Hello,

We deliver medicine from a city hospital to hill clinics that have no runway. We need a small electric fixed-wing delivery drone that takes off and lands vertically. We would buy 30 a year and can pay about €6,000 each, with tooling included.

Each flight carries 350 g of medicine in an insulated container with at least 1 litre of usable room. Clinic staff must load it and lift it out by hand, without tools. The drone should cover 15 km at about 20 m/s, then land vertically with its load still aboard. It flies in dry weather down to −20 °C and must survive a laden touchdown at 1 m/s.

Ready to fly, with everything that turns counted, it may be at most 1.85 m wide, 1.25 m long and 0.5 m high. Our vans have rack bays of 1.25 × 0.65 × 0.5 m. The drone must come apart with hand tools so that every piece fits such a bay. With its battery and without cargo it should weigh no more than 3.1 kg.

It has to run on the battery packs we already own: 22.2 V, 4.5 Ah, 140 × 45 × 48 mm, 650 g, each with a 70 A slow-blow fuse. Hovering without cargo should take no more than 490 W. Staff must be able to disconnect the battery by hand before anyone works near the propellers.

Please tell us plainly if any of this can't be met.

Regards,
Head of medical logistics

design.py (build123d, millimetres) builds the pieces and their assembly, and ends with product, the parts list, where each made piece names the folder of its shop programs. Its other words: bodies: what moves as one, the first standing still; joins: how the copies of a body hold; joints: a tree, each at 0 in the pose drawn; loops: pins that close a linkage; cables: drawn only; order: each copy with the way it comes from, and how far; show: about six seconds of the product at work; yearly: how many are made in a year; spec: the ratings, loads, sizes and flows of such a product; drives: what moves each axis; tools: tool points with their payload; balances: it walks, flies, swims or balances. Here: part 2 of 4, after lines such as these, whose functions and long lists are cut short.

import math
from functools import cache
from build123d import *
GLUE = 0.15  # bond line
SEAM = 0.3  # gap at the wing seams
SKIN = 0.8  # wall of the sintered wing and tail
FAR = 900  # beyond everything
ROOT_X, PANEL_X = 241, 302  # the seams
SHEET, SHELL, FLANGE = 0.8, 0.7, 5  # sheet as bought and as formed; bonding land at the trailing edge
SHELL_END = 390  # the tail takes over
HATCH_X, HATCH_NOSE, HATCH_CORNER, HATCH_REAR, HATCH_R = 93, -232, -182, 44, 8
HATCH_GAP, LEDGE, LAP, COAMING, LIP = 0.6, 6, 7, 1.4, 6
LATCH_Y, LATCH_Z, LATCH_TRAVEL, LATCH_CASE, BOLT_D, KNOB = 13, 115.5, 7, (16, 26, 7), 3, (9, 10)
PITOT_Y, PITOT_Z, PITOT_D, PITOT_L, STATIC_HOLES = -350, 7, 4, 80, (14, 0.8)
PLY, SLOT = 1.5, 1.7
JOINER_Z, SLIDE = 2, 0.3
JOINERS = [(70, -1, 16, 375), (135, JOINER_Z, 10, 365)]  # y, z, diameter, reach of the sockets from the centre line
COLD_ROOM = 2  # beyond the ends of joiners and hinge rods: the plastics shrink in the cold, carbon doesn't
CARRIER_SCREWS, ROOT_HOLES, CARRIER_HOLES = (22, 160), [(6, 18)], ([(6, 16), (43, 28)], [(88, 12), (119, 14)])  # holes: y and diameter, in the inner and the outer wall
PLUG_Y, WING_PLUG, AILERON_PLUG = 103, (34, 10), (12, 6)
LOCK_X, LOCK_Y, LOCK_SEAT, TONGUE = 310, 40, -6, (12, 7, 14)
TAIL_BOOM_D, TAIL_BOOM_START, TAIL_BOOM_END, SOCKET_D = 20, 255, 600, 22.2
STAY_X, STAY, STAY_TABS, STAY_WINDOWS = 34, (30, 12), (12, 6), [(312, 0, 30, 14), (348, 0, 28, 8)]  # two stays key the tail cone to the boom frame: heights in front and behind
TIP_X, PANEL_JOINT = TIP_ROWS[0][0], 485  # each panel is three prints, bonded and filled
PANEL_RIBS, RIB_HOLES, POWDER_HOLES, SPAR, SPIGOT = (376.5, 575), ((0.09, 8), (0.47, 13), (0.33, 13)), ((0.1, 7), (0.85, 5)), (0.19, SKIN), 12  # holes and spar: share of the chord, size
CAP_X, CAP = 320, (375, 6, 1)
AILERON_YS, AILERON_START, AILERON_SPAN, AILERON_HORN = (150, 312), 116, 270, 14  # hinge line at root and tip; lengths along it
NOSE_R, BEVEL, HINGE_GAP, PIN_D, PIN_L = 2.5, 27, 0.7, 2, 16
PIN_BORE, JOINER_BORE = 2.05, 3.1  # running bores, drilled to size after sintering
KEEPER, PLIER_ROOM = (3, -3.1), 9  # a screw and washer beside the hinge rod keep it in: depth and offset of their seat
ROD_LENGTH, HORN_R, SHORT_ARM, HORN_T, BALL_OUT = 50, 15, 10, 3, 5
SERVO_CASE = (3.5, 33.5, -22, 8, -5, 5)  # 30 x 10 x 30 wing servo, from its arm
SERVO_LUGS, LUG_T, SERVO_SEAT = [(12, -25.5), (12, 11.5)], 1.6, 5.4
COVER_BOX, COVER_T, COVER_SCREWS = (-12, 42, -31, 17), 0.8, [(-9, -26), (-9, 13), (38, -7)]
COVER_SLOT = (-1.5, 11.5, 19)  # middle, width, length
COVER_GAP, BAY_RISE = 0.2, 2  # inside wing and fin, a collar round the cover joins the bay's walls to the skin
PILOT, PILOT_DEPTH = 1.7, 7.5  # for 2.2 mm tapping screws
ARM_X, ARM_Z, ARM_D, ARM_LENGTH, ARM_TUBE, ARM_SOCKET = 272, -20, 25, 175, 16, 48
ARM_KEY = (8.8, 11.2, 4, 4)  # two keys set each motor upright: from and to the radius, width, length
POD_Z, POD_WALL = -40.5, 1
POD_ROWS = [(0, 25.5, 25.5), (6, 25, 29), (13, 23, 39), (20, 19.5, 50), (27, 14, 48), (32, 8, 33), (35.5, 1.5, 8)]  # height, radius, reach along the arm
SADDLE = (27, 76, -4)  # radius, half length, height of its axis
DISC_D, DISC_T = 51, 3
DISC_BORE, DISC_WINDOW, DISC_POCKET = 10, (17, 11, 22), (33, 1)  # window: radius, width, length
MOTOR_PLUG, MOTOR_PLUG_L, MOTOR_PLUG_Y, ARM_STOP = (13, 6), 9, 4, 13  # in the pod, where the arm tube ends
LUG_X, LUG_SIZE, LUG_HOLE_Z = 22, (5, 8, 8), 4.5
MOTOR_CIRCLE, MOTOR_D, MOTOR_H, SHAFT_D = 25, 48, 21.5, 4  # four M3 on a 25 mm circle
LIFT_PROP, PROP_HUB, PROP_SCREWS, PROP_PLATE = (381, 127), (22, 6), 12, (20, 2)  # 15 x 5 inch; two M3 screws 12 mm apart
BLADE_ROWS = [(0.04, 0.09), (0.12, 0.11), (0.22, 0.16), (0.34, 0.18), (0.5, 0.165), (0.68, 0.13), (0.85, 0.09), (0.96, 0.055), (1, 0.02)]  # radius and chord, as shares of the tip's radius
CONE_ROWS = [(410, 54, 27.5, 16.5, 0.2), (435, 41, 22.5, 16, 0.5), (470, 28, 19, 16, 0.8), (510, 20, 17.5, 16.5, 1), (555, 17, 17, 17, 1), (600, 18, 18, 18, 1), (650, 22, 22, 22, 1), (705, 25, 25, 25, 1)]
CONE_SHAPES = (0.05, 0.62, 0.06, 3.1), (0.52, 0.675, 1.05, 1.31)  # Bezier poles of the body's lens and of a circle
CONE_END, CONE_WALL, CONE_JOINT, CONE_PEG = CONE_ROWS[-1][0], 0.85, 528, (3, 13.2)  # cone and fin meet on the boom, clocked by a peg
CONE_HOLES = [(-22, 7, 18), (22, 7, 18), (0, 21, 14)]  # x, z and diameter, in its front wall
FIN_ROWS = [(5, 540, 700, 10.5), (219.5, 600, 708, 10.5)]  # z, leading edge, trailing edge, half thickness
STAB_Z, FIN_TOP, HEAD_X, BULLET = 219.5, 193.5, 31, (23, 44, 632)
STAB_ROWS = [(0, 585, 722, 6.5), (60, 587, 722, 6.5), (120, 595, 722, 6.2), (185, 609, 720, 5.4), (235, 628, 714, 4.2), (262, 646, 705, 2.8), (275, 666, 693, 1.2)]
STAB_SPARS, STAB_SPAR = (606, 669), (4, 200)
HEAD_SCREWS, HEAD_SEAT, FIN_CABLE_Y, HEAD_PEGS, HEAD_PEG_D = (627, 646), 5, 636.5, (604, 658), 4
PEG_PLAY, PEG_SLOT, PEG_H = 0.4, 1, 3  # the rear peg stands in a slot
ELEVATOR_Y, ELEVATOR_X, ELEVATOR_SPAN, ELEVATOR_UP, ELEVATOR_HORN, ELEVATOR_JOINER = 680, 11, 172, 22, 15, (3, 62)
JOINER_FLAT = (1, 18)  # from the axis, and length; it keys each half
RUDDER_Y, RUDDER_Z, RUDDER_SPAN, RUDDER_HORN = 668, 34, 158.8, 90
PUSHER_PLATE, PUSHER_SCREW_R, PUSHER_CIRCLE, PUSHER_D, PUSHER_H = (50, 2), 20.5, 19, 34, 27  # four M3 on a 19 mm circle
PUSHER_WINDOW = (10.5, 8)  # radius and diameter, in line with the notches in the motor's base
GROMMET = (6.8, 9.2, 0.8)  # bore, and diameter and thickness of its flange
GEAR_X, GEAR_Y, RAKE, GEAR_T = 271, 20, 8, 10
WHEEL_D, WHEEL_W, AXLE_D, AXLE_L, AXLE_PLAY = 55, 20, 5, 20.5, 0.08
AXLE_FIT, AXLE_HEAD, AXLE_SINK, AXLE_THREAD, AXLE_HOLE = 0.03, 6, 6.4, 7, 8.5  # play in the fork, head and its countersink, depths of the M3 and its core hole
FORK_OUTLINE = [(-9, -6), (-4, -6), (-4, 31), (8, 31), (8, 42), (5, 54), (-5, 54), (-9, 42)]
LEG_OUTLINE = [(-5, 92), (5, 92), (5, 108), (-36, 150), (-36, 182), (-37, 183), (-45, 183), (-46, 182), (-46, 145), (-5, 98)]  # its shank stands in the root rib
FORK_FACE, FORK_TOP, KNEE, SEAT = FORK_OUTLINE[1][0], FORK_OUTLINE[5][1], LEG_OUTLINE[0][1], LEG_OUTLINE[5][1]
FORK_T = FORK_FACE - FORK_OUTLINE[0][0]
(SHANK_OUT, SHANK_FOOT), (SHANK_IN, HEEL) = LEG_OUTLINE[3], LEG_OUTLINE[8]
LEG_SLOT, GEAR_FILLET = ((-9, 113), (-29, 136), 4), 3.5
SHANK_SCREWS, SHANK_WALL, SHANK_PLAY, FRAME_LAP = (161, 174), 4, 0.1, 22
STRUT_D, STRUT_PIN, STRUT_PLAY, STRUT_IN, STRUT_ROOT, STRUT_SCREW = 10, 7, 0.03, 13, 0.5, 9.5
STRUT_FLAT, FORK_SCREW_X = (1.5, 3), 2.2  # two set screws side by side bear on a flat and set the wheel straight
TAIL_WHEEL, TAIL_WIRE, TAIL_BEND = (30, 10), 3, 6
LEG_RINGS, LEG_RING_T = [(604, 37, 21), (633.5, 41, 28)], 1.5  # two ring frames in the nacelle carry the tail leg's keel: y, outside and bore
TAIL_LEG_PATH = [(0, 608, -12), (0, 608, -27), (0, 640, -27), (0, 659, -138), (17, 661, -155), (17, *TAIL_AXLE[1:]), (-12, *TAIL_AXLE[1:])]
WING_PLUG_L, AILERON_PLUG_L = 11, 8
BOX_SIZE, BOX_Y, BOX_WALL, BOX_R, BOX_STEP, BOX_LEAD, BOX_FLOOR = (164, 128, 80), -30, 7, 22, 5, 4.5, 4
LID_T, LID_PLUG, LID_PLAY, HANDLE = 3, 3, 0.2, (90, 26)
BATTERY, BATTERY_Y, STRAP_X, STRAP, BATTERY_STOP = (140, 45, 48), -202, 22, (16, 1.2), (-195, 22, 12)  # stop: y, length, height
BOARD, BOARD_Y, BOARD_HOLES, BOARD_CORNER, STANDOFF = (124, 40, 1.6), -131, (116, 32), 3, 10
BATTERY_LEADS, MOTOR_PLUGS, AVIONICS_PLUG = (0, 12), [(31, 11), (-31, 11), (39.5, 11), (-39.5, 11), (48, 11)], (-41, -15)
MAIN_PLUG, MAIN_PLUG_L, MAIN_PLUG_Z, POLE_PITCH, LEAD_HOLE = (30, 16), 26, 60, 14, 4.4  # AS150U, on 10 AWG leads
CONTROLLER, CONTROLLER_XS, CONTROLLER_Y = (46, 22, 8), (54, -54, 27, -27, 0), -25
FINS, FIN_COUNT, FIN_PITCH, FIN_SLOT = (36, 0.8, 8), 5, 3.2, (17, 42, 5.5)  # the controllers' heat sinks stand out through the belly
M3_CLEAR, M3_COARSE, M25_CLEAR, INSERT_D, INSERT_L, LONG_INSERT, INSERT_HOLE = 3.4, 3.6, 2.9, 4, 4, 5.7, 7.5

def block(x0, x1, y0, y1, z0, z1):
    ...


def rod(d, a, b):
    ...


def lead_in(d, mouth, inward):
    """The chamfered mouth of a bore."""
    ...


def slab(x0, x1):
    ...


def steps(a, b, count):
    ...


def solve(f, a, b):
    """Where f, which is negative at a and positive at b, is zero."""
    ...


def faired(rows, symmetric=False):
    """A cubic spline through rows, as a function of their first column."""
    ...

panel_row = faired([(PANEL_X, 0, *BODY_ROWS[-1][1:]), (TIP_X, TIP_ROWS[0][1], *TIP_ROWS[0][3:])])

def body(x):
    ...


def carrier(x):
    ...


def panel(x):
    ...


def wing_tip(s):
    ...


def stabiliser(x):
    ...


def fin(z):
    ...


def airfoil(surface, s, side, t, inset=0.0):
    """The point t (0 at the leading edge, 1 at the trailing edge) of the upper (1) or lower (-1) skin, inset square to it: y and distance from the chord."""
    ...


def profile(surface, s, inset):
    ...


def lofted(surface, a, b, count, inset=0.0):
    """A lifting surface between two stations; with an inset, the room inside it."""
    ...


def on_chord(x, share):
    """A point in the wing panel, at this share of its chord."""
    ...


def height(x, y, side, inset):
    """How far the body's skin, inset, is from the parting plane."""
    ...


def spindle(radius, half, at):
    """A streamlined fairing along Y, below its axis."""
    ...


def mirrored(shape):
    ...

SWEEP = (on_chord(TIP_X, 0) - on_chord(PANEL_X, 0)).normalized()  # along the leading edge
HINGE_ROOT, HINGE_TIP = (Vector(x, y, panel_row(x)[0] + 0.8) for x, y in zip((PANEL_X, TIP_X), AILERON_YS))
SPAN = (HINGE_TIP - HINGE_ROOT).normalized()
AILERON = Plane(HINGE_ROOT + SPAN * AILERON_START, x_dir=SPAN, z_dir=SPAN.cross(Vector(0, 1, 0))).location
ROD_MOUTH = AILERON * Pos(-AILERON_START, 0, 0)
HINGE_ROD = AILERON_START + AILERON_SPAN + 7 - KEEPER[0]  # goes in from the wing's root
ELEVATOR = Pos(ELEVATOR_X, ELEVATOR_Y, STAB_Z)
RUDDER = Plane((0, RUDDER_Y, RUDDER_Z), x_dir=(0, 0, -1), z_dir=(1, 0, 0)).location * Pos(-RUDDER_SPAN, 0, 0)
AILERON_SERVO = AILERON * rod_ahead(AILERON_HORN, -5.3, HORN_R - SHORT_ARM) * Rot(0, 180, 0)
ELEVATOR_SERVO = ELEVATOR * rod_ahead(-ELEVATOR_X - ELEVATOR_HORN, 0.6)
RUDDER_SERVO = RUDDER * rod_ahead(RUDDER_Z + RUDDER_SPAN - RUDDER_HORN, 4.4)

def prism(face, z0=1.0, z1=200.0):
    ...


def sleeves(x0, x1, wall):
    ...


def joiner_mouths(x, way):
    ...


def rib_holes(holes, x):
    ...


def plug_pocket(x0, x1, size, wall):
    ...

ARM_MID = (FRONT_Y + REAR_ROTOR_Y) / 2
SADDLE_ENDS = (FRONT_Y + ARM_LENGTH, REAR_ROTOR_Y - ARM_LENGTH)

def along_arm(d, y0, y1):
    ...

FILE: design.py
@cache
def make_right_carrier():
    """The piece of wing between the seams, with the saddle for both arms."""
    inner, outer, (front, rear), (radius, half, z) = ROOT_X + SEAM, PANEL_X - SEAM, SADDLE_ENDS, SADDLE
    sockets, (_, key_r, key_w, key_l) = [(front, front + ARM_SOCKET), (rear, rear - ARM_SOCKET)], ARM_KEY
    keyway = lambda a, b, wall: block(ARM_X - key_r - 0.2 - wall, ARM_X + key_r + 0.2 + wall, a, a + math.copysign(key_l + 0.3 + wall, b - a), ARM_Z - key_w / 2 - 0.05 - wall, ARM_Z + key_w / 2 + 0.05 + wall)
    solid = [*sleeves(inner, outer, 0.9), plug_pocket(inner, inner + WING_PLUG_L, WING_PLUG, 1.1), plug_pocket(outer - AILERON_PLUG_L, outer, AILERON_PLUG, 1.1)]
    solid += [along_arm(ARM_TUBE + 2.2, a, b + math.copysign(1.5, b - a)) for a, b in sockets] + [keyway(a, b, 1) for a, b in sockets]
    solid += [block(inner, outer, b - 0.6, b + 0.6, -40, -10.5) for _, b in sockets] + [block(ARM_X - 0.5, ARM_X + 0.5, front, front + ARM_SOCKET, ARM_Z, 40), block(ARM_X - 0.5, ARM_X + 0.5, rear - ARM_SOCKET, rear, ARM_Z, 40)]
    solid += [rod(9, (inner, y, JOINER_Z), (inner + 3, y, JOINER_Z)) for y in CARRIER_SCREWS]
    room = lofted(carrier, inner + 1, outer - 1, 4, SKIN + 0.05).fuse(spindle(radius - 1, half - 3, (ARM_X, ARM_MID, z + 0.1)), along_arm(ARM_D - 2, front + 2, rear - 2))
    with BuildPart() as part:
        add(lofted(carrier, inner, outer, 5))
        add(spindle(radius, half, (ARM_X, ARM_MID, z)))
        add(along_arm(ARM_D, front, rear))
        add(room.cut(*solid), mode=Mode.SUBTRACT)
        add(block(outer - 0.5, outer + TONGUE[2], LOCK_Y - TONGUE[0] / 2, LOCK_Y + TONGUE[0] / 2, JOINER_Z - 4, JOINER_Z - 4 + TONGUE[1]))
        add(rod(INSERT_D, (LOCK_X, LOCK_Y, -20), (LOCK_X, LOCK_Y, 20)), mode=Mode.SUBTRACT)
        add([*sleeves(0, FAR, 0), plug_pocket(0, inner + WING_PLUG_L + 1, WING_PLUG, 0.1), plug_pocket(outer - AILERON_PLUG_L - 1, FAR, AILERON_PLUG, 0.1)], mode=Mode.SUBTRACT)
        add(joiner_mouths(inner, 1), mode=Mode.SUBTRACT)
        add([*[along_arm(ARM_TUBE + 0.2, a, b) for a, b in sockets], along_arm(ARM_TUBE - 3, front, rear)], mode=Mode.SUBTRACT)
        for a, b in sockets:
            add([keyway(a, b, 0), lead_in(ARM_TUBE + 0.2, (ARM_X, a, ARM_Z), (0, b - a, 0))], mode=Mode.SUBTRACT)
        add([*rib_holes(CARRIER_HOLES[0], inner), *rib_holes(CARRIER_HOLES[1], outer)], mode=Mode.SUBTRACT)
        for y in CARRIER_SCREWS:
            add([rod(M3_CLEAR, (0, y, JOINER_Z), (inner + 4, y, JOINER_Z)), rod(7, (inner + 3, y, JOINER_Z), (outer, y, JOINER_Z))], mode=Mode.SUBTRACT)
    return part.part


def make_left_carrier():
    return mirrored(make_right_carrier())


def pod(wall, z0, z1):
    """The teardrop over a lift motor, or the room in it."""
    row, wires = faired(POD_ROWS), []
    for z in steps(z0, z1, 10):
        radius, reach = (v - wall * math.hypot(1, (a - b)) for v, a, b in zip(row(z), row(z + 0.5), row(z - 0.5)))
        ring = [(math.cos(a), math.sin(a)) for a in steps(-math.pi / 2, 1.5 * math.pi, 16)[:-1]]
        wires.append(Wire([Edge.make_spline([Vector(radius * c, radius * s + (reach - radius) * max(s, 0) ** 3, z) for c, s in ring], periodic=True, parameters=list(range(17)))]))
    return Solid.make_loft(wires)


def make_arm():
    """Pod and arm in one, bonded over the carbon tube and keyed to the carrier. The origin is the middle of the pod's rim."""
    z, length, (key_in, key_out, key_w, key_l) = ARM_Z - POD_Z, ARM_LENGTH - GLUE, ARM_KEY
    tube = lambda d, y0, y1: rod(d, (0, y0, z), (0, y1, z))
    pads = [block(s * (LUG_X + 0.15), s * 30, -6.5, 6.5, -2, LUG_SIZE[2] + 4) for s in (-1, 1)]
    pocket = lambda wall, y0, y1: block(-MOTOR_PLUG[0] / 2 - wall, MOTOR_PLUG[0] / 2 + wall, y0, y1, z - MOTOR_PLUG[1] / 2 - wall, z + MOTOR_PLUG[1] / 2 + wall)
    room = pod(POD_WALL, -1, 31).fuse(tube(ARM_D - 2 * SKIN, 0, length - 6)).cut(*pads, pocket(1.1, MOTOR_PLUG_Y + 1, ARM_STOP), block(-40, 40, ARM_STOP - 2, ARM_STOP, z - 11, 60), tube(ARM_TUBE + 2.4, ARM_STOP - 2, 30))
    with BuildPart() as part:
        add(pod(0, 0, POD_ROWS[-1][0]))
        add(tube(ARM_D, 0, length))
        add(room, mode=Mode.SUBTRACT)
        add([tube(ARM_TUBE + 0.2, ARM_STOP, FAR), pocket(0.15, 0, ARM_STOP + 1), lead_in(ARM_TUBE + 0.2, (0, length, z), (0, -1, 0))], mode=Mode.SUBTRACT)
        add([block(s * key_in, s * key_out, length, length + key_l, z - key_w / 2, z + key_w / 2) for s in (-1, 1)])
        chamfer(part.edges().filter_by(Axis.X).group_by(Axis.Y)[-1], 0.6)
        add(rod(M25_CLEAR, (-40, 0, LUG_HOLE_Z), (40, 0, LUG_HOLE_Z)), mode=Mode.SUBTRACT)
        add([rod(5.4, (s * (LUG_X + 2), 0, LUG_HOLE_Z), (s * 40, 0, LUG_HOLE_Z)) for s in (-1, 1)], mode=Mode.SUBTRACT)
    return part.part


def make_motor_disc():
    """The bright ring under the pod. The motor is screwed to it from inside."""
    with BuildPart() as part:
        with BuildSketch():
            Circle(DISC_D / 2)
        extrude(amount=-DISC_T)
        with BuildSketch():
            with GridLocations(2 * LUG_X - LUG_SIZE[0], 0, 2, 1):
                RectangleRounded(*LUG_SIZE[:2], 1)
        extrude(amount=LUG_SIZE[2])
        Hole(DISC_BORE / 2)
        Cylinder(DISC_POCKET[0] / 2, 2 * DISC_POCKET[1], mode=Mode.SUBTRACT)
        with BuildSketch():
            with GridLocations(0, 2 * DISC_WINDOW[0], 1, 2):
                SlotOverall(DISC_WINDOW[2], DISC_WINDOW[1])
        extrude(amount=-DISC_T, mode=Mode.SUBTRACT)
        with PolarLocations(MOTOR_CIRCLE / 2, 4, 45):
            Hole(M3_CLEAR / 2)
        add(rod(2.5, (-30, 0, LUG_HOLE_Z), (30, 0, LUG_HOLE_Z)), mode=Mode.SUBTRACT)  # M2.5
    return part.part


# ---------------------------------------------------------------- control surfaces and servo bays

def bevelled(length, inset=0.0):
    """All that lies behind a control surface's bevelled nose, from its hinge."""
    apex, slope = -(NOSE_R - inset) / math.cos(math.radians(BEVEL)), math.tan(math.radians(BEVEL))
    with BuildSketch(Plane.YZ, mode=Mode.PRIVATE) as sketch:
        Polygon((apex, 0), (apex + 20 * slope, -20), (90, -20), (90, 20), (apex + 20 * slope, 20), align=None)
        fillet(sketch.vertices().sort_by(Axis.X)[0], NOSE_R - inset)
    return Solid.extrude(sketch.sketch.faces()[0], (length, 0, 0))


def control_surface(skin, room, hinge, length, horn=None, side=1, joiner=False, through=False):
    """Cut from the wing or tail, round its hinge. The end at X = 0 stays open for the powder."""
    first = (ELEVATOR_JOINER[0], ELEVATOR_JOINER[1] / 2 - ELEVATOR_X) if joiner else (PIN_D, PIN_L / 2)
    knuckles = [block(a, b, -9, NOSE_R + 0.3, -20, 20) for a, b in ((-2, first[1] + 2), (length - PIN_L / 2 - 2, length))]
    if horn is not None:
        knuckles.append(block(horn - HORN_T + 0.5, horn + HORN_T - 0.5, -5, 16, 0, side * 20))
    with BuildPart() as part:
        add(hinge.inverse() * skin)
        add(bevelled(length), mode=Mode.INTERSECT)
        add(((hinge.inverse() * room) & (Pos(-1, 0, 0) * bevelled(length + 1 - SKIN, SKIN))).cut(*knuckles), mode=Mode.SUBTRACT)
        if horn is not None:
            with BuildSketch(Plane.YZ.offset(horn)):
                Polygon(*[(y, side * z) for y, z in ((2, 2.5), (15, 2.5), (2.6, HORN_R + 2.3), (-2, HORN_R - 2.6), (2, 8))][::side], align=None)
                with Locations((0, side * HORN_R)):
                    Circle(3.6)
                    Circle(1.1, mode=Mode.SUBTRACT)
            extrude(amount=HORN_T / 2, both=True)
        bore = rod(first[0] + 0.25 if joiner else PIN_BORE, (-1, 0, 0), (length if through else first[1] + 0.3, 0, 0))
        add(bore.cut(block(first[1] - JOINER_FLAT[1] + 0.5, length, JOINER_FLAT[0] + 0.1, 9, -9, 9)) if joiner else bore, mode=Mode.SUBTRACT)
        add(rod(PIN_BORE, (length - PIN_L / 2 - 0.3, 0, 0), (length + 1, 0, 0)), mode=Mode.SUBTRACT)
    return part.part


def cutout(hinge, length, wall=0.0):
    """Where a control surface swings; with a wall."""
    return hinge * block(-HINGE_GAP - wall, length + HINGE_GAP + wall, -NOSE_R - HINGE_GAP - wall, 120, -22, 22)


def pin_seat(hinge, x, way, wall=0.0, room=0.0):
    """The hole for a hinge pin that stands half in the fixed part; with a wall, its boss."""
    return hinge * rod(PIN_D + (2 * wall or 0.1), (x, 0, 0), (x + way * (PIN_L / 2 + room + wall), 0, 0))


def flipped(place, aft):
    return place * Rot(180 * (aft < 0), 0, 0)


def bay_collar(place):
    """What stays solid under a curved skin, round the seat of a servo's cover."""
    x0, x1, y0, y1 = COVER_BOX
    rim = COVER_GAP + SKIN
    return place * block(x0 - rim, x1 + rim, y0 - rim, y1 + rim, SERVO_SEAT - SKIN, SERVO_SEAT + BAY_RISE)


def servo_bay(place, aft=1):
    """The walls of a servo's bay, and what is cut from them: pocket, cover seat, pilot holes and the way for the lead."""
    x0, x1, y0, y1 = COVER_BOX
    box = lambda xa, xb, ya, yb, za, zb: block(xa, xb, aft * ya, aft * yb, za, zb)
    post = lambda d, x, y, za, zb: rod(d, (x, aft * y, za), (x, aft * y, zb))
    bosses = [post(6, x, y, -6, SERVO_SEAT + 1) for x, y in COVER_SCREWS] + [box(x - 3, x + 3, y + math.copysign(5, y), y - math.copysign(3.3, y), -6, -LUG_T / 2) for x, y in SERVO_LUGS]
    pocket = box(x0 + 1.2, x1 - 1.2, y0 + 1.2, y1 - 1.2, -5.1, SERVO_SEAT + 0.5).cut(*bosses, *[box(x, x + math.copysign(9, x), y - 1, y + 1, -6, 9) for x, y in COVER_SCREWS])
    cuts = [pocket, box(x0 - COVER_GAP, x1 + COVER_GAP, y0 - COVER_GAP, y1 + COVER_GAP, SERVO_SEAT, 12)]
    cuts += [post(PILOT, x, y, SERVO_SEAT - PILOT_DEPTH, 9) for x, y in COVER_SCREWS] + [post(PILOT, x, y, -6.4, 0) for x, y in SERVO_LUGS]
    return place * box(x0 - 0.8, x1 + 0.8, y0 - 0.8, y1 + 0.8, -5.9, SERVO_SEAT), [place * c for c in cuts], place * box(x1 - 3, x1 + 2, 0, 10, -3, 3)


def make_servo_cover():
    x0, x1, y0, y1 = COVER_BOX
    with BuildPart() as part:
        with BuildSketch():
            with Locations(((x0 + x1) / 2, (y0 + y1) / 2)):
                RectangleRounded(x1 - x0, y1 - y0, 1.5)
            with Locations((COVER_SLOT[0], 0)):
                RectangleRounded(*COVER_SLOT[1:], 1.5, mode=Mode.SUBTRACT)
            with Locations(*COVER_SCREWS):
                Circle(1.25, mode=Mode.SUBTRACT)
        extrude(amount=COVER_T / 2, both=True)
    return part.part


# ---------------------------------------------------------------- wing panels

def panel_skin(inset=0.0):
    return lofted(panel, PANEL_X + 1.2 * (inset > 0), TIP_X + (inset > 0), 3, inset)


def spigot(x, inset, over):
    """Reaches inboard from a joint in the wing, ahead of the aileron, and is pushed home along the leading edge."""
    hinge = HINGE_ROOT.Y + SPAN.Y / SPAN.X * (x - SPIGOT - PANEL_X)
    plug = Solid.extrude(Face(profile(panel, x + over, inset)), SWEEP * (-(SPIGOT + 2 * over) / SWEEP.X))
    return plug & block(x - SPIGOT - over + 1.2, FAR, -FAR, hinge - 6 - inset, -FAR, FAR)


def cap_place(side):
    """Where a spar cap starts in the upper or lower skin: X along it, Z out of the skin."""
    def spot(x, t):
        y, z = airfoil(panel, x, side, t)
        return Vector(x, y, panel_row(x)[0] + side * z)
    t = math.sqrt(SPAR[0])
    along = spot(TIP_X, t) - spot(CAP_X, t)
    return Plane(spot(CAP_X, t), x_dir=along, z_dir=along.cross(spot(PANEL_JOINT, t + 0.01) - spot(PANEL_JOINT, t - 0.01)) * side).location


def cap_grooves(wall=0.0):
    """The grooves for both spar caps; with a wall, their beds."""
    (long, wide, thick), grow = CAP, GLUE + wall
    return [cap_place(side) * block(-grow, long + grow, -wide / 2 - grow, wide / 2 + grow, -thick - grow, 2) for side in (1, -1)]


def spar_web(x0, x1, thick=SPAR[1]):
    a, b = (on_chord(x, SPAR[0]) for x in (x0, x1))
    return prism(Face(Wire.make_polygon([(p.X, p.Y + s * thick / 2) for p, s in ((a, -1), (b, -1), (b, 1), (a, 1))])), -40, 40)


@cache
def whole_panel():
    walls, cuts, lead = servo_bay(AILERON_SERVO)
    slot = lambda grow: block(PANEL_X - 1, PANEL_X + TONGUE[2] + grow, LOCK_Y - TONGUE[0] / 2 - grow, LOCK_Y + TONGUE[0] / 2 + grow, JOINER_Z - 4 - grow * (grow > 1), JOINER_Z - 4 + TONGUE[1] + grow)
    on_hinge = lambda d, a, b, y=0: ROD_MOUTH * rod(d, (a, y, 0), (b, y, 0))
    seat, beside = KEEPER
    ribs = [slab(x - SKIN / 2, x + SKIN / 2).cut(*[rod(d, on_chord(x, share) + (-1, 0, 0.5), on_chord(x, share) + (1, 0, 0.5)) for share, d in RIB_HOLES]) for x in PANEL_RIBS]
    solid = [*ribs, slab(PANEL_JOINT, PANEL_JOINT + 1.6), spar_web(PANEL_X, TIP_X - SPIGOT - 2), *cap_grooves(SKIN), walls, bay_collar(AILERON_SERVO)]
    solid += [cutout(AILERON, AILERON_SPAN, SKIN), pin_seat(AILERON, 0, -1, 1.6), pin_seat(AILERON, AILERON_SPAN, 1, 1.6, COLD_ROOM), ROD_MOUTH * block(-4, PLIER_ROOM + 1, beside - 4.3, 4.3, -4.3, 4.3)]
    solid += [rod(d + SLIDE + 1.8, (PANEL_X, y, z), (reach + 1.7, y, z)) for y, z, d, reach in JOINERS] + [block(PANEL_X, JOINERS[1][3], JOINERS[1][0] - 0.4, JOINERS[1][0] + 0.4, -40, 40)]
    solid += [block(PANEL_RIBS[0] - 20, PANEL_RIBS[0], JOINERS[0][0] - 3, JOINERS[0][0] + 7, -40, 40), slot(1.3), rod(9, (LOCK_X, LOCK_Y, -40), (LOCK_X, LOCK_Y, 0)), plug_pocket(PANEL_X, PANEL_X + AILERON_PLUG_L, AILERON_PLUG, 1.1)]
    with BuildPart() as part:
        add(panel_skin())
        add(panel_skin(SKIN).cut(*solid), mode=Mode.SUBTRACT)
        add(walls)
        add([*cuts, lead], mode=Mode.SUBTRACT)
        add([cutout(AILERON, AILERON_SPAN), slot(0.2), plug_pocket(0, PANEL_X + AILERON_PLUG_L + 1, AILERON_PLUG, 0.1)], mode=Mode.SUBTRACT)
        add([ROD_MOUTH * block(-4, seat, beside - 3.4, 3.4, -3.4, 3.4), ROD_MOUTH * block(0, PLIER_ROOM, -1.2, 3.4, -3.4, 3.4)], mode=Mode.SUBTRACT)  # room for the keeper and for pliers
        add([on_hinge(PIN_D + 0.4, 0, AILERON_START - PIN_L / 2), on_hinge(PIN_BORE, 0, seat + HINGE_ROD + 1 + COLD_ROOM), on_hinge(PILOT, 0, seat + PILOT_DEPTH, beside), *cap_grooves()], mode=Mode.SUBTRACT)
        add([rod(d + SLIDE, (0, y, z), (reach + 0.5, y, z)) for y, z, d, reach in JOINERS], mode=Mode.SUBTRACT)
        add(joiner_mouths(PANEL_X, 1), mode=Mode.SUBTRACT)
        add([rod(M3_CLEAR, (LOCK_X, LOCK_Y, -40), (LOCK_X, LOCK_Y, 0)), rod(6.6, (LOCK_X, LOCK_Y, -40), (LOCK_X, LOCK_Y, LOCK_SEAT))], mode=Mode.SUBTRACT)
        add([rod(d, on_chord(PANEL_X, share) - (1, 0, 0), on_chord(PANEL_X, share) + (3, 0, 0)) for share, d in POWDER_HOLES], mode=Mode.SUBTRACT)
    return part.part


@cache
def make_right_inner_panel():
    with BuildPart() as part:
        add(whole_panel())
        split(bisect_by=Plane.YZ.offset(PANEL_JOINT - GLUE), keep=Keep.BOTTOM)
    return part.part


def make_left_inner_panel():
    return mirrored(make_right_inner_panel())


@cache
def make_right_outer_panel():
    """Its spigot is forked, so that the spar runs unbroken through the joint."""
    fork = lambda wall: spar_web(PANEL_X, TIP_X, (CAP[1] + 3.2 + 2 * wall) / SWEEP.X)
    with BuildPart() as part:
        add(whole_panel())
        split(bisect_by=Plane.YZ.offset(PANEL_JOINT + 0.2))
        add(spigot(PANEL_JOINT, SKIN + GLUE, 1.2).cut(fork(0)))
        add(spigot(PANEL_JOINT, 2 * SKIN + GLUE, 4).cut(fork(SKIN)), mode=Mode.SUBTRACT)
    return part.part


def make_left_outer_panel():
    return mirrored(make_right_outer_panel())


@cache
def make_right_wing_tip():
    with BuildPart() as part:
        add(lofted(wing_tip, 0, 210, 14))
        add(lofted(wing_tip, 1.4, 180, 13, SKIN), mode=Mode.SUBTRACT)
        add(spigot(TIP_X, SKIN + GLUE, 1.2))
        add(spigot(TIP_X, 2 * SKIN + GLUE, 4), mode=Mode.SUBTRACT)
    return part.part


def make_left_wing_tip():
    return mirrored(make_right_wing_tip())


@cache
def make_right_aileron():
    return control_surface(panel_skin(), panel_skin(SKIN), AILERON, AILERON_SPAN, AILERON_HORN, -1, through=True)


def make_left_aileron():
    return mirrored(make_right_aileron())


# ---------------------------------------------------------------- tail

def cone(wall, y0, y1):
    """The tail cone, which grows from the body's cut end into a round nacelle; with a wall, the room in it."""
    wide = solve(lambda x: SHELL_END - body(x)[1] - FLANGE, 0, 120)
    row, wires = faired([(SHELL_END, wide, height(0, SHELL_END, 1, 0), height(0, SHELL_END, -1, 0), 0), *CONE_ROWS]), []
    for y in steps(y0, y1, 16):
        half, up, down, roundness = row(y)
        roundness = min(max(roundness, 0), 1)
        lip, shoulder, flank, crest = (a + (b - a) * roundness for a, b in zip(*CONE_SHAPES))
        half -= wall * (5 - 4 * roundness)
        poles = [(1, 0), (1, lip), (shoulder, flank), (0, crest), (-shoulder, flank), (-1, lip), (-1, 0)]
        wires.append(Wire([Edge.make_bezier(*[Vector(side * half * u, y, side * (high - wall * (1.15 - 0.15 * roundness)) * v) for u, v in poles]) for side, high in ((1, up), (-1, down))]))
    return Solid.make_loft(wires)


def fin_skin(inset=0.0):
    return lofted(fin, FIN_ROWS[0][0] + (inset > 0), STAB_Z - 1 - (inset > 0), 3, inset)


PUSHER_SCREWS = [(PUSHER_SCREW_R * math.cos(a), PUSHER_SCREW_R * math.sin(a)) for a in steps(math.pi / 4, 2.25 * math.pi, 4)[:-1]]


@cache
def tail():
    """Cone and fin. The spigot is bonded between the shells, and the tail boom into the sleeves."""
    walls, cuts, lead = servo_bay(RUDDER_SERVO)
    (_, y0, top), (_, _, z), (_, y1, _) = TAIL_LEG_PATH[:3]
    axial = lambda d, a, b, x=0, z=0: rod(d, (x, a, z), (x, b, z))
    keel = block(-3.5, 3.5, y0 - 4, y1 - TAIL_BEND + 1, z - 2, -15.5)
    anchor = block(-3.5, 3.5, y0 - 4, y0 + TAIL_BEND + 2, z, top + 1.5)  # the leg's bent end keys it
    former = block(-40, 40, TAIL_BOOM_END - 14, TAIL_BOOM_END - 12.5, -40, 40)
    rings = [axial(outside, y, y + LEG_RING_T).cut(axial(bore, 0, FAR)) for y, outside, bore in LEG_RINGS]
    cone_room = cone(CONE_WALL, SHELL_END + 1.4, CONE_END - 2).cut(former, *rings, block(-40, 40, CONE_JOINT - 2, CONE_JOINT + 2, -40, 40), axial(TAIL_BOOM_D + 2.4, TAIL_BOOM_END - 14, TAIL_BOOM_END), axial(TAIL_BOOM_D + 2.4, SHELL_END, SHELL_END + 12), *[axial(7.6, CONE_END - 11, FAR, x, z) for x, z in PUSHER_SCREWS])
    fin_room = fin_skin(SKIN).cut(block(-40, 40, 0, FAR, FIN_TOP - 2, FAR), walls, bay_collar(RUDDER_SERVO), cutout(RUDDER, RUDDER_SPAN, SKIN), pin_seat(RUDDER, RUDDER_SPAN, 1, 1.6), former, *rings, block(-40, 40, RUDDER_Y + 12, FAR, 0, 40),
                                  block(-40, 40, 0, TAIL_BOOM_END + 1, 0, 13), *[rod(8.4, (0, y, FIN_TOP - 10), (0, y, FIN_TOP)) for y in HEAD_SCREWS], *[block(-40, 40, y - 1, y + 1, FIN_TOP - 14, FIN_TOP) for y in HEAD_SCREWS])
    plug = lambda inset, a, b: lofted(body, -75, 75, 10, inset) & block(-44 + inset, 44 - inset, a, b, -FAR, FAR)
    with BuildPart() as part:
        add(cone(0, SHELL_END + GLUE, CONE_END))
        add(fin_skin().cut(block(-40, 40, 0, FAR, FIN_TOP, FAR)))
        add(keel)
        add(cone_room, mode=Mode.SUBTRACT)
        add(fin_room, mode=Mode.SUBTRACT)
        add(anchor)
        add(plug(SHELL + GLUE, SHELL_END - SPIGOT, SHELL_END + 0.6).cut(plug(SHELL + GLUE + 1, SHELL_END - SPIGOT - 1, SHELL_END + GLUE)))
        add(walls)
        add([*cuts, lead], mode=Mode.SUBTRACT)
        add([cutout(RUDDER, RUDDER_SPAN), pin_seat(RUDDER, RUDDER_SPAN, 1), axial(TAIL_BOOM_D + 0.2, SHELL_END - 1, TAIL_BOOM_END + 1), lead_in(TAIL_BOOM_D + 0.2, (0, SHELL_END + GLUE, 0), (0, 1, 0)), axial(33, CONE_END - 3, FAR)], mode=Mode.SUBTRACT)
        add([axial(d, SHELL_END - 1, SHELL_END + 4, x, z) for x, z, d in CONE_HOLES], mode=Mode.SUBTRACT)
        add([axial(INSERT_D, CONE_END - INSERT_HOLE - 1, FAR, x, z) for x, z in PUSHER_SCREWS], mode=Mode.SUBTRACT)
        add([*[rod(INSERT_D, (0, y, FIN_TOP - INSERT_HOLE), (0, y, FIN_TOP)) for y in HEAD_SCREWS], rod(8, (0, FIN_CABLE_Y, FIN_TOP - 3), (0, FIN_CABLE_Y, FIN_TOP))], mode=Mode.SUBTRACT)
        half = TAIL_WIRE / 2 + 0.1
        add([block(-half, half, y0 - half, y1, z - 3, z + half), block(-half, half, y0 - half, y0 + TAIL_BEND, z, z + TAIL_BEND), block(-half, half, y0 - half, y0 + half, z, top + 0.2)], mode=Mode.SUBTRACT)
    return part.part


def cone_peg(play):
    d, z = CONE_PEG
    return rod(d + play, (0, CONE_JOINT - 1, z), (0, CONE_JOINT + 3 + play, z))


def head_pegs(play):
    """They set the tail head square on the fin."""
    return [rod(HEAD_PEG_D + play, (0, y, FIN_TOP - 1), (0, y, FIN_TOP + PEG_H)) for y in HEAD_PEGS]


def make_tail_cone():
    with BuildPart() as part:
        add(tail())
        split(bisect_by=Plane.XZ.offset(GLUE - CONE_JOINT))
        add(cone_peg(0))
        with Locations(*[(s * STAY_X, SHELL_END, 0) for s in (-1, 1)]):
            Box(SLOT, 8, STAY_TABS[1] + 0.2, mode=Mode.SUBTRACT)
    return part.part

def make_fin():
    with BuildPart() as part:
        add(tail())
        split(bisect_by=Plane.XZ.offset(-CONE_JOINT), keep=Keep.BOTTOM)
        add([cone_peg(0.15), lead_in(TAIL_BOOM_D + 0.2, (0, CONE_JOINT, 0), (0, 1, 0))], mode=Mode.SUBTRACT)
        add(head_pegs(0))
        chamfer(part.edges().group_by(Axis.Z)[-1], 0.5)
    return part.part


def make_rudder():
    return control_surface(fin_skin(), fin_skin(SKIN), RUDDER, RUDDER_SPAN, RUDDER_Z + RUDDER_SPAN - RUDDER_HORN)


def stab_spars(x0, x1, wall):
    return [rod(STAB_SPAR[0] + 0.2 + 2 * wall, (x0, y, STAB_Z), (x1, y, STAB_Z)) for y in STAB_SPARS]


def make_tail_head():
    """Top of the fin, bullet and middle of the tailplane. It houses the elevator servo."""
    radius, half, y = BULLET
    walls, cuts, _ = servo_bay(ELEVATOR_SERVO, -1)
    notches = lambda wall: [cutout(ELEVATOR, 40, wall), cutout(Pos(-2 * ELEVATOR_X - 40, 0, 0) * ELEVATOR, 40, wall)]
    well = (spindle(radius - 1, half - 2, (0, y, STAB_Z - 0.3)).fuse(fin_skin(1)) & block(-40, 40, 0, RUDDER_Y + 32, FIN_TOP + 2, STAB_Z - 7)).cut(pin_seat(RUDDER, 0, -1, 1.6))
    well = well.cut(*[block(-40, 40, y - 4.5, y + 4.5, 0, FIN_TOP + HEAD_SEAT) for y in HEAD_SCREWS])
    solid = [walls, Pos(0, 0, -2) * walls, *stab_spars(-FAR, FAR, 0.9), *[block(-FAR, FAR, y - 0.4, y + 0.4, 0, FAR) for y in STAB_SPARS]]
    with BuildPart() as part:
        add(lofted(stabiliser, -HEAD_X, HEAD_X, 4))
        add(spindle(radius, half, (0, y, STAB_Z - 0.5)))
        add(fin_skin().cut(block(-40, 40, 0, FAR, 0, FIN_TOP)))
        add(walls)
        add(lofted(stabiliser, -HEAD_X - 1, HEAD_X + 1, 4, SKIN + 0.1).cut(*solid, *notches(SKIN), block(-ELEVATOR_X, ELEVATOR_X, STAB_SPARS[1] - 0.1, ELEVATOR_Y + 3, 0, FAR)), mode=Mode.SUBTRACT)
        add(well, mode=Mode.SUBTRACT)
        add(cuts, mode=Mode.SUBTRACT)
        add([block(-16, 16, HEAD_SCREWS[0] - 4, HEAD_SCREWS[1] + 4, STAB_Z - 8, STAB_Z), rod(4, (0, ELEVATOR_Y + 6, STAB_Z - 8), (0, ELEVATOR_Y + 6, STAB_Z)), *head_pegs(PEG_PLAY)], mode=Mode.SUBTRACT)
        with BuildSketch(Plane.XY.offset(FIN_TOP)):
            with Locations((0, HEAD_PEGS[1])):
                SlotCenterToCenter(PEG_SLOT, HEAD_PEG_D + PEG_PLAY, rotation=90)
        extrude(amount=PEG_H, mode=Mode.SUBTRACT)
        for y in HEAD_SCREWS:
            add([rod(M3_COARSE, (0, y, FIN_TOP), (0, y, STAB_Z)), rod(6.6, (0, y, FIN_TOP + HEAD_SEAT), (0, y, STAB_Z))], mode=Mode.SUBTRACT)
        add([*notches(0), *stab_spars(-FAR, FAR, 0), pin_seat(RUDDER, 0, -1), rod(8, (0, FIN_CABLE_Y, FIN_TOP), (0, FIN_CABLE_Y, FIN_TOP + HEAD_SEAT + 1))], mode=Mode.SUBTRACT)
        add(rod(JOINER_BORE, (-40, ELEVATOR_Y, STAB_Z), (40, ELEVATOR_Y, STAB_Z)), mode=Mode.SUBTRACT)
    return part.part


def stab_skin(inset=0.0):
    return lofted(stabiliser, 5, 258 if inset else STAB_ROWS[-1][0], 18, inset)


def make_stabiliser():
    """One half of the tailplane; the other is the same piece, turned over."""
    root, reach = HEAD_X + GLUE, STAB_SPAR[1] / 2
    solid = [slab(0, root + 1.2), cutout(ELEVATOR, ELEVATOR_SPAN, SKIN), pin_seat(ELEVATOR, ELEVATOR_SPAN, 1, 1.6), slab(reach - 4, reach + 1.5).cut(block(0, FAR, STAB_SPARS[0] + 4.5, STAB_SPARS[1] - 4.5, 0, FAR))]
    with BuildPart() as part:
        add(stab_skin())
        add(stab_skin(SKIN).cut(*solid), mode=Mode.SUBTRACT)
        add([slab(0, root), cutout(ELEVATOR, ELEVATOR_SPAN), pin_seat(ELEVATOR, ELEVATOR_SPAN, 1), *stab_spars(0, reach + 0.3, 0)], mode=Mode.SUBTRACT)
        with BuildSketch(Plane.YZ.offset(root)):
            with Locations((sum(STAB_SPARS) / 2, STAB_Z)):
                SlotOverall(40, 6)
        extrude(amount=2, mode=Mode.SUBTRACT)
    return part.part


def make_right_elevator():
    return control_surface(stab_skin(), stab_skin(SKIN), ELEVATOR, ELEVATOR_SPAN, joiner=True)


def make_left_elevator():
    return mirrored(control_surface(stab_skin(), stab_skin(SKIN), ELEVATOR, ELEVATOR_SPAN, ELEVATOR_HORN - ELEVATOR_X, joiner=True))


def make_elevator_joiner():
    with BuildPart() as part:
        Cylinder(ELEVATOR_JOINER[0] / 2, ELEVATOR_JOINER[1])
        with Locations(*[(0, JOINER_FLAT[0], s * ELEVATOR_JOINER[1] / 2) for s in (-1, 1)]):
            Box(9, 2, 2 * JOINER_FLAT[1], align=(Align.CENTER, Align.MIN, Align.CENTER), mode=Mode.SUBTRACT)
    return part.part


def make_pusher_plate():
    with BuildPart() as part:
        with BuildSketch():
            Circle(PUSHER_PLATE[0] / 2)
            Circle(4.5, mode=Mode.SUBTRACT)
            with Locations(*PUSHER_SCREWS):
                Circle(M3_CLEAR / 2, mode=Mode.SUBTRACT)
            with PolarLocations(PUSHER_CIRCLE / 2, 4, 45):
                Circle(M3_CLEAR / 2, mode=Mode.SUBTRACT)
            with PolarLocations(PUSHER_WINDOW[0], 4):
                Circle(PUSHER_WINDOW[1] / 2, mode=Mode.SUBTRACT)  # leads and cooling air
        extrude(amount=PUSHER_PLATE[1])
    return part.part


# ---------------------------------------------------------------- landing gear

def gear_outline(points, inside):
    with BuildSketch(mode=Mode.PRIVATE) as sketch:
        Polygon(*points, align=None)
        fillet([v for v in sketch.vertices() if any((Vector(v) - Vector(points[k])).length < 1e-6 for k in inside)], GEAR_FILLET)
    return sketch.face()


def leg_outline():
    return gear_outline(LEG_OUTLINE, (2, 3, 8, 9))


def fork_outline():
    return gear_outline(FORK_OUTLINE, (2, 4, 7))


def leg_slot():
    a, b, wide = LEG_SLOT
    with BuildSketch(mode=Mode.PRIVATE) as sketch:
        SlotCenterPoint((Vector(a) + Vector(b)) / 2, b, wide)
    return sketch.face()


def strut_socket(z, way):
    """Reamed for the strut's pin and countersunk for its root, with the drill's point."""
    depth, sink = STRUT_IN + 1, STRUT_ROOT + 0.1
    return [rod(STRUT_PIN, (0, 0, z), (0, 0, z + way * depth)), Solid.make_cone(STRUT_PIN / 2, 0, 1.3, Plane((0, 0, z + way * depth), z_dir=(0, 0, way))),
            Solid.make_cone(STRUT_PIN / 2 + sink, STRUT_PIN / 2 - sink, 2 * sink, Plane((0, 0, z), z_dir=(0, 0, way)))]


def make_leg():
    with BuildPart() as part:
        with BuildSketch(Plane.XZ):
            add(leg_outline())
            add(leg_slot(), mode=Mode.SUBTRACT)
        extrude(amount=GEAR_T / 2, both=True)
        add(strut_socket(KNEE, 1), mode=Mode.SUBTRACT)
        add(rod(M25_CLEAR, (0, -GEAR_T, KNEE + STRUT_SCREW), (0, GEAR_T, KNEE + STRUT_SCREW)), mode=Mode.SUBTRACT)
        add([rod(3, (SHANK_IN, 0, z), (SHANK_OUT, 0, z)) for z in SHANK_SCREWS], mode=Mode.SUBTRACT)  # M3
    return part.part


def make_fork():
    with BuildPart() as part:
        with BuildSketch(Plane.XZ):
            add(fork_outline())
        extrude(amount=GEAR_T / 2, both=True)
        add(strut_socket(FORK_TOP, -1), mode=Mode.SUBTRACT)
        with Locations(Plane((FORK_FACE - FORK_T, 0, 0), z_dir=(-1, 0, 0))):
            CounterSinkHole(AXLE_D / 2, AXLE_SINK / 2, counter_sink_angle=90)
        add([rod(2.5, (x, -GEAR_T, FORK_TOP - STRUT_SCREW), (x, GEAR_T, FORK_TOP - STRUT_SCREW)) for x in (-FORK_SCREW_X, FORK_SCREW_X)], mode=Mode.SUBTRACT)  # M2.5 in both faces, for either side
    return part.part


def make_strut():
    half, pin = (KNEE - FORK_TOP) / 2, (STRUT_PIN - STRUT_PLAY) / 2
    with BuildPart() as part:
        Cylinder(STRUT_D / 2, 2 * half)
        Cylinder(pin, 2 * (half + STRUT_IN))
        chamfer([part.edges().filter_by(GeomType.CIRCLE).sort_by(Axis.Z)[k] for k in (0, -1)], 0.5)
        fillet([edge for edge in part.edges().filter_by(GeomType.CIRCLE).filter_by_position(Axis.Z, -half - 0.1, half + 0.1) if edge.radius < pin + 0.1], STRUT_ROOT)
        add(rod(2.5, (0, -9, half + STRUT_SCREW), (0, 9, half + STRUT_SCREW)), mode=Mode.SUBTRACT)  # M2.5
        with Locations((0, -STRUT_FLAT[0], -half - STRUT_SCREW)):
            Box(STRUT_D, STRUT_D, STRUT_FLAT[1], align=(Align.CENTER, Align.MAX, Align.CENTER), mode=Mode.SUBTRACT)
    return part.part


def make_axle():
    """The wheel runs on this pin, which is bonded through the fork up to its countersunk head. A screw and washer in its end keep the wheel on."""
    journal, seat, head, cone_apex = (AXLE_D - AXLE_PLAY) / 2, (AXLE_D - AXLE_FIT) / 2, AXLE_HEAD / 2, AXLE_SINK / 2 - FORK_T
    with BuildPart() as part:
        with BuildSketch(Plane.XZ):
            Polygon((0, -FORK_T), (head, -FORK_T), (head, cone_apex - head), (seat, cone_apex - seat), (seat, 0), (journal, 0), (journal, AXLE_L), (0, AXLE_L), align=None)
        revolve(axis=Axis.Z)
        chamfer(part.edges().filter_by(GeomType.CIRCLE).sort_by(Axis.Z)[-1], 0.3)
        with Locations((0, 0, AXLE_L)):
            CounterBoreHole(1.25, 1.5, AXLE_THREAD, AXLE_HOLE)  # M3
    return part.part


def make_tail_leg():
    with BuildPart() as part:
        with BuildLine() as path:
            FilletPolyline(*TAIL_LEG_PATH, radius=TAIL_BEND)
        with BuildSketch(Plane(TAIL_LEG_PATH[0], z_dir=(0, 0, -1))):
            Circle(TAIL_WIRE / 2)
        sweep(path=path.wire())
    return part.part


# ---------------------------------------------------------------- cargo box

def box_outline(inset=0.0):
    with BuildSketch(mode=Mode.PRIVATE) as sketch:
        RectangleRounded(BOX_SIZE[0] - 2 * inset, BOX_SIZE[1] - 2 * inset, BOX_R - inset)
    return sketch.face()


def make_cargo_box():
    with BuildPart() as part:
        extrude(box_outline(), amount=BOX_SIZE[2])
        extrude(box_outline(BOX_WALL), amount=-BOX_STEP)
        chamfer(part.edges().group_by(Axis.Z)[0], BOX_LEAD)
        extrude(Pos(0, 0, BOX_FLOOR) * box_outline(BOX_WALL), amount=BOX_SIZE[2], mode=Mode.SUBTRACT)
    return part.part


def make_box_lid():
    with BuildPart() as part:
        extrude(box_outline(), amount=LID_T)
        extrude(box_outline(BOX_WALL + LID_PLAY), amount=-LID_PLUG)
    return part.part


def make_power_board():
    with BuildPart() as part:
        with BuildSketch():
            RectangleRounded(*BOARD[:2], BOARD_CORNER)
            with GridLocations(*BOARD_HOLES, 2, 2):
                Circle(1.6, mode=Mode.SUBTRACT)
            with Locations(BATTERY_LEADS):
                with GridLocations(POLE_PITCH, 0, 2, 1):
                    Circle(LEAD_HOLE / 2, mode=Mode.SUBTRACT)
        extrude(amount=BOARD[2])
    return part.part


# ---------------------------------------------------------------- bought pieces

def turned(*outline):
    with BuildPart() as part:
        with BuildSketch(Plane.XZ):
            Polygon(*outline, align=None)
        revolve(axis=Axis.Z)
    return part.part


def make_tube(d, wall, length):
    return turned((d / 2 - wall, 0), (d / 2, 0), (d / 2, length), (d / 2 - wall, length))


def make_button_screw(d, length):
    """ISO 7380"""
    head, high, key = {2.5: (4.7, 1.4, 1.5), 3: (5.7, 1.65, 2)}[d]
    with BuildPart() as part:
        with BuildSketch(Plane.XZ):
            with BuildLine():
                Polyline((0.4 * d, high), (0, high), (0, -length), (0.38 * d, -length), (d / 2, 0.12 * d - length), (d / 2, 0), (head / 2, 0), (head / 2, 0.15 * high))
                RadiusArc((head / 2, 0.15 * high), (0.4 * d, high), -d)
            make_face()
        revolve(axis=Axis.Z)
        with BuildSketch(Plane.XY.offset(high)):
            RegularPolygon(key / 2, 6, major_radius=False)
        extrude(amount=-0.6 * high, mode=Mode.SUBTRACT)
    return part.part


def make_cap_screw(length):
    """ISO 4762 M3"""
    with BuildPart() as part:
        add(turned((0, -length), (1.15, -length), (1.5, 0.35 - length), (1.5, 0), (2.75, 0), (2.75, 2.7), (2.45, 3), (0, 3)))
        with BuildSketch(Plane.XY.offset(3)):
            RegularPolygon(1.25, 6, major_radius=False)
        extrude(amount=-1.8, mode=Mode.SUBTRACT)
    return part.part


def make_set_screw(d, length):
    """ISO 4026"""
    return turned((0, 0), (d / 2, 0), (d / 2, 0.12 * d - length), (0.38 * d, -length), (0, -length))


def make_tapping_screw(length):
    with BuildPart() as part:
        add(turned((0, -length), (0.2, -length), (1.1, 1.76 - length), (1.1, 0), (2.1, 0), (2.1, 1.06), (1.4, 1.83), (0, 1.83)))
        with BuildSketch(Plane.XY.offset(1.83)):
            Rectangle(2.2, 0.5)
            Rectangle(0.5, 2.2)
        extrude(amount=-1, mode=Mode.SUBTRACT)
    return part.part


def make_lock_nut(d):
    """ISO 10511"""
    flats, high, whole = {2: (4, 1.6, 2.2), 5: (8, 4.7, 6.2)}[d]
    with BuildPart() as part:
        with BuildSketch():
            RegularPolygon(flats / 2, 6, major_radius=False)
        extrude(amount=high)
        with BuildSketch(Plane.XY.offset(high)):
            Circle(0.45 * flats)
        extrude(amount=whole - high)
        Hole(d / 2)
    return part.part


def make_dowel(d, length):
    return turned((0, 0), (d / 2 - 0.2, 0), (d / 2, 0.2), (d / 2, length - 0.2), (d / 2 - 0.2, length), (0, length))


def make_unit(x, y, z, sockets=()):
    """A bought electronic unit or pad, standing on z = 0."""
    with BuildPart() as part:
        Box(x, y, z, align=(Align.CENTER, Align.CENTER, Align.MIN))
        fillet(part.edges().filter_by(Axis.Z), 2)
        for at, wide in sockets:
            with Locations((*at, z)):
                Box(wide, 4, 2, mode=Mode.SUBTRACT)
    return part.part


def make_speed_controller():
    with BuildPart() as part:
        add(make_unit(*CONTROLLER))
        with GridLocations(0, FIN_PITCH, 1, FIN_COUNT):
            Box(*FINS, align=(Align.CENTER, Align.CENTER, Align.MAX))
    return part.part


def make_spar_cap():
    with BuildPart() as part:
        Box(*CAP, align=(Align.MIN, Align.CENTER, Align.MAX))
    return part.part


def make_lead_grommet():
    (bore, flange, thick), neck, plate = GROMMET, PUSHER_WINDOW[1], PUSHER_PLATE[1]
    return turned((bore / 2, 0), (neck / 2, 0), (neck / 2, plate), (flange / 2, plate), (flange / 2, plate + thick), (bore / 2, plate + thick))


def make_pitot_tube():
    """Ram pressure runs down the middle, static pressure from four holes down the jacket."""
    behind, hole = STATIC_HOLES
    r = PITOT_D / 2
    with BuildPart() as part:
        add(turned((0.7, 0), (1.1, 0), (r, 2), (r, PITOT_L), (r - 0.4, PITOT_L), (r - 0.4, behind - 2), (1, behind - 2), (1, PITOT_L), (0.7, PITOT_L)))
        with PolarLocations(0, 4, 45):
            add(rod(hole, (1.2, 0, behind), (r + 1, 0, behind)), mode=Mode.SUBTRACT)
    return part.part


# Outrunners hang from z = 0: diameter, height, screw circle, shaft, bearing's outside. Insides
LIFT_MOTOR, PUSHER_MOTOR = (MOTOR_D, MOTOR_H, MOTOR_CIRCLE, SHAFT_D, 9), (PUSHER_D, PUSHER_H, PUSHER_CIRCLE, 5, 10)
MOTOR_BASE, BEARING_W = 4, 4


def bearing_heights(motor):
    return -BEARING_W, 8 - motor[1]


def make_stator(motor):
    """Base with notches for leads and air, bearing tube, and twelve wound teeth."""
    d, high, circle, shaft, race = motor
    core, top, bottom = d / 2 - 3.5, -6, 10.5 - high
    with BuildPart() as part:
        with BuildSketch():
            Circle(circle / 2 + 4)
            with PolarLocations(circle / 2, 4, 45):
                Circle(1.5, mode=Mode.SUBTRACT)
            with PolarLocations(circle / 2 + 5, 4):
                SlotOverall(16, 8, mode=Mode.SUBTRACT)
        extrude(amount=-MOTOR_BASE)
        add(rod(race + 2, (0, 0, 0), (0, 0, 8 - high)))
        with BuildSketch(Plane.XY.offset(top)):
            Circle(core)
            Circle(core - 1, mode=Mode.SUBTRACT)
            with PolarLocations(core, 12, 15):
                Rectangle(3, 1.5, mode=Mode.SUBTRACT)
            with PolarLocations(core / 2, 12):
                Rectangle(core - 1, 2)
            Circle(core / 2)
        extrude(amount=bottom - top)
        with BuildSketch(Plane.XY.offset(top + 1.2)):
            with PolarLocations(0.75 * core - 0.5, 12):
                RectangleRounded(core / 2 - 2, 0.24 * core, 1)
        extrude(amount=bottom - top - 2.4)
        add([rod(shaft + 2.5, (0, 0, 0), (0, 0, -high)), *[rod(race, (0, 0, z), (0, 0, z + BEARING_W)) for z in bearing_heights(motor)]], mode=Mode.SUBTRACT)
    return part.part


def make_rotor(motor):
    """Bell with the seam of its end cap, fourteen magnets, cooling holes, shaft and clip."""
    d, high, _, shaft, _ = motor
    r, cap, lift = d / 2, 8 - high, motor is LIFT_MOTOR
    tip = -high - (5 if lift else 18)
    with BuildPart() as part:
        add(turned((0, 1), (3.2, 1), (3.2, 0.1), (shaft / 2 - 0.02, 0.1), (shaft / 2 - 0.02, cap - 0.1), (3.2, cap - 0.1), (3.2, cap - 1), (r - 1.2, cap - 0.5), (r - 1.2, -1.5), (r, -1.5),
                   (r, cap + 0.6), (r - 0.4, cap + 0.2), (r, cap - 0.2), (r, cap - 2), (r - 2, cap - 4), (10, cap - 4), (10, -high), (shaft / 2, -high), (shaft / 2, tip), (0, tip)))
        with BuildSketch(Plane.XY.offset(-5)):
            with PolarLocations(r - 2, 14):
                Rectangle(2, 0.3 * r)
        extrude(amount=cap + 6.5)
        with BuildSketch(Plane.XY.offset(cap)):
            with PolarLocations((r + 7.5) / 2, 6, 30):
                Circle((r - 14) / 2 * 0.9)
        extrude(amount=-5, mode=Mode.SUBTRACT)
        if lift:
            add([rod(3, (s * PROP_SCREWS / 2, 0, -high), (s * PROP_SCREWS / 2, 0, 6 - high)) for s in (-1, 1)], mode=Mode.SUBTRACT)
    return part.part


def make_propeller(size, hub, bore, hand=1, screws=0):
    """Thrust along +Z when it turns anticlockwise (hand 1) or clockwise (-1), seen from +Z."""
    (d, pitch), row, wires = size, faired(BLADE_ROWS), []
    for share in [*steps(BLADE_ROWS[0][0], 0.92, 11), 0.96, 0.985, 1]:
        r, chord = share * d / 2, row(share)[0] * d / 2
        twist = math.atan(pitch / (2 * math.pi * r)) * math.tanh((share / 0.22) ** 2)
        thick = 0.4 + (hub[1] / 3 - 0.4) * (1 - share) ** 2.5
        ring = [complex(chord / 2 * math.cos(a), thick * math.sin(a) * (1 + 0.35 * math.cos(a))) * complex(math.cos(twist), math.sin(twist)) for a in steps(0, 2 * math.pi, 12)[:-1]]
        wires.append(Wire([Edge.make_spline([Vector(r, hand * p.real, p.imag - hub[1] / 2) for p in ring], periodic=True, parameters=list(range(13)))]))
    with BuildPart() as part:
        Cylinder(hub[0] / 2, hub[1], align=(Align.CENTER, Align.CENTER, Align.MAX))
        with PolarLocations(0, 2):
            add(Solid.make_loft(wires))
        Hole(bore / 2 + 0.03)
        if screws:
            with GridLocations(screws, 0, 2, 1):
                Hole(1.6)
    return part.part


def make_propeller_plate():
    with BuildPart() as part:
        with BuildSketch():
            Circle(PROP_PLATE[0] / 2)
            with GridLocations(PROP_SCREWS, 0, 2, 1):
                Circle(1.6, mode=Mode.SUBTRACT)
        extrude(amount=-PROP_PLATE[1])
    return part.part


def make_servo_case():
    x0, _, y0, y1, _, _ = SERVO_CASE
    with BuildPart() as part:
        add(block(*SERVO_CASE))
        with BuildSketch():
            with Locations((SERVO_LUGS[0][0], (y0 + y1) / 2)):
                SlotCenterToCenter(SERVO_LUGS[1][1] - SERVO_LUGS[0][1], 6, rotation=90)
            with Locations(*SERVO_LUGS):
                Circle(1.2, mode=Mode.SUBTRACT)
        extrude(amount=LUG_T / 2, both=True)
        add([rod(5.1, (0, 0, 0), (x0 + 6, 0, 0)), rod(7, (x0 + 5, 0, 0), (x0 + 7.1, 0, 0))], mode=Mode.SUBTRACT)
    return part.part


def make_servo_arm(reach):
    """The output shaft with its splined arm."""
    with BuildPart() as part:
        with BuildSketch(Plane.YZ):
            Circle(3.6)
            Polygon((-3.5, 0), (3.5, 0), (2.9, reach), (-2.9, reach), align=None)
            with Locations((0, reach)):
                Circle(3)
                Circle(1.05, mode=Mode.SUBTRACT)
        extrude(amount=HORN_T / 2, both=True)
        add([rod(5, (0, 0, 0), (SERVO_CASE[0] + 6, 0, 0)), rod(6.8, (SERVO_CASE[0] + 5.1, 0, 0), (SERVO_CASE[0] + 7, 0, 0))])
    return part.part


def make_push_rod():
    """Threaded rod with a ball socket at each end."""
    with BuildPart() as part:
        add(rod(2, (0, 0, 0), (0, ROD_LENGTH, 0)))
        for y, way in ((0, 1), (ROD_LENGTH, -1)):
            add([rod(7, (-1.8, y, 0), (1.8, y, 0)), rod(3.4, (0, y, 0), (0, y + 14 * way, 0))])
        with Locations((0, 0, 0), (0, ROD_LENGTH, 0)):
            Sphere(2.45, rotation=(0, 90, 0), mode=Mode.SUBTRACT)
    return part.part


def make_ball_stud():
    seat = BALL_OUT - HORN_T / 2
    with BuildPart() as part:
        Sphere(2.4, rotation=(0, 90, 0))
        add([rod(2.4, (0, 0, 0), (seat, 0, 0)), rod(4, (seat - 0.9, 0, 0), (seat, 0, 0)), rod(2, (seat, 0, 0), (seat + 6, 0, 0))])
    return part.part


def make_connector(size, deep, male):
    """A keyed plug or socket that lies along X from its mating face."""
    wide, high = size
    with BuildPart() as part:
        with BuildSketch(Plane.YZ):
            Rectangle(wide, high)
        extrude(amount=deep if male else -deep)
        with BuildSketch(Plane.YZ):
            Trapezoid(wide - 3 - 0.3 * male, high - 3 - 0.2 * male, 75)
        extrude(amount=-4 if male else -4.2, mode=Mode.ADD if male else Mode.SUBTRACT)
    return part.part


def make_wheel(d, wide, bore, tyre):
    """The rubber tyre, or the nylon hub in it."""
    rim = 0.27 * d
    if not tyre:
        return turned((bore / 2, -wide / 2), (bore / 2 + 1.5, -wide / 2), (bore / 2 + 2, -wide / 5), (rim - 1.5, -wide / 5), (rim - 1, -0.4 * wide), (rim, -0.4 * wide),
                      (rim, 0.4 * wide), (rim - 1, 0.4 * wide), (rim - 1.5, wide / 5), (bore / 2 + 2, wide / 5), (bore / 2 + 1.5, wide / 2), (bore / 2, wide / 2))
    with BuildPart() as part:
        with BuildSketch(Plane.XZ):
            with Locations(((rim + d / 2) / 2, 0)):
                Rectangle(d / 2 - rim, 0.96 * wide)
            fillet(vertices().group_by(Axis.X)[-1], 0.44 * wide)
        revolve(axis=Axis.Z)
    return part.part


def make_latch_case():
    with BuildPart() as part:
        Box(*LATCH_CASE, align=(Align.CENTER, Align.CENTER, Align.MAX))
        add(rod(BOLT_D + 0.1, (0, -12, -3.5), (0, 14, -3.5)), mode=Mode.SUBTRACT)
        with BuildSketch():
            SlotCenterToCenter(LATCH_TRAVEL, 2.6, rotation=90)
        extrude(amount=-3.5, mode=Mode.SUBTRACT)
    return part.part


def make_latch_bolt():
    """Drawn back, for loading; it shoots aft into the coaming's eye. Two fingers hook under the head of its knob."""
    (head, high), z = KNOB, -LATCH_CASE[2] / 2
    with BuildPart() as part:
        add(rod(BOLT_D, (0, -3 - LATCH_TRAVEL, z), (0, HATCH_REAR - LEDGE - 1.5 - LATCH_Y, z)))
        chamfer(part.edges().sort_by(Axis.Y)[-1], 0.8)
        with Locations((0, -LATCH_TRAVEL / 2)):
            add(turned((0, z), (1.25, z), (1.25, 0.3), (2, 0.3), (2, high - 3), (head / 2, high - 2), (head / 2, high - 0.5), (head / 2 - 0.5, high), (0, high)))
    return part.part


def make_box_strap():
    """Goes round box and lid, and carries the handle."""
    (_, wide, high), (long, rise), thick = BOX_SIZE, HANDLE, STRAP[1]
    half = [(wide / 2 - BOX_WALL - BOX_LEAD, -BOX_STEP), (wide / 2, 0), (wide / 2, high + LID_T)]
    outline = half + [(-y, z) for y, z in half[::-1]]
    with BuildPart() as part:
        with BuildSketch(Plane.YZ):
            with Locations((0, high + LID_T)):
                RectangleRounded(long, 2 * rise, rise - 4)
                RectangleRounded(long - 2 * thick, 2 * (rise - thick), rise - 4 - thick, mode=Mode.SUBTRACT)
            add(Face(Wire.make_polygon(outline).offset_2d(thick)))
            Polygon(*outline, align=None, mode=Mode.SUBTRACT)
        extrude(amount=STRAP[0] / 2, both=True)
    return part.part
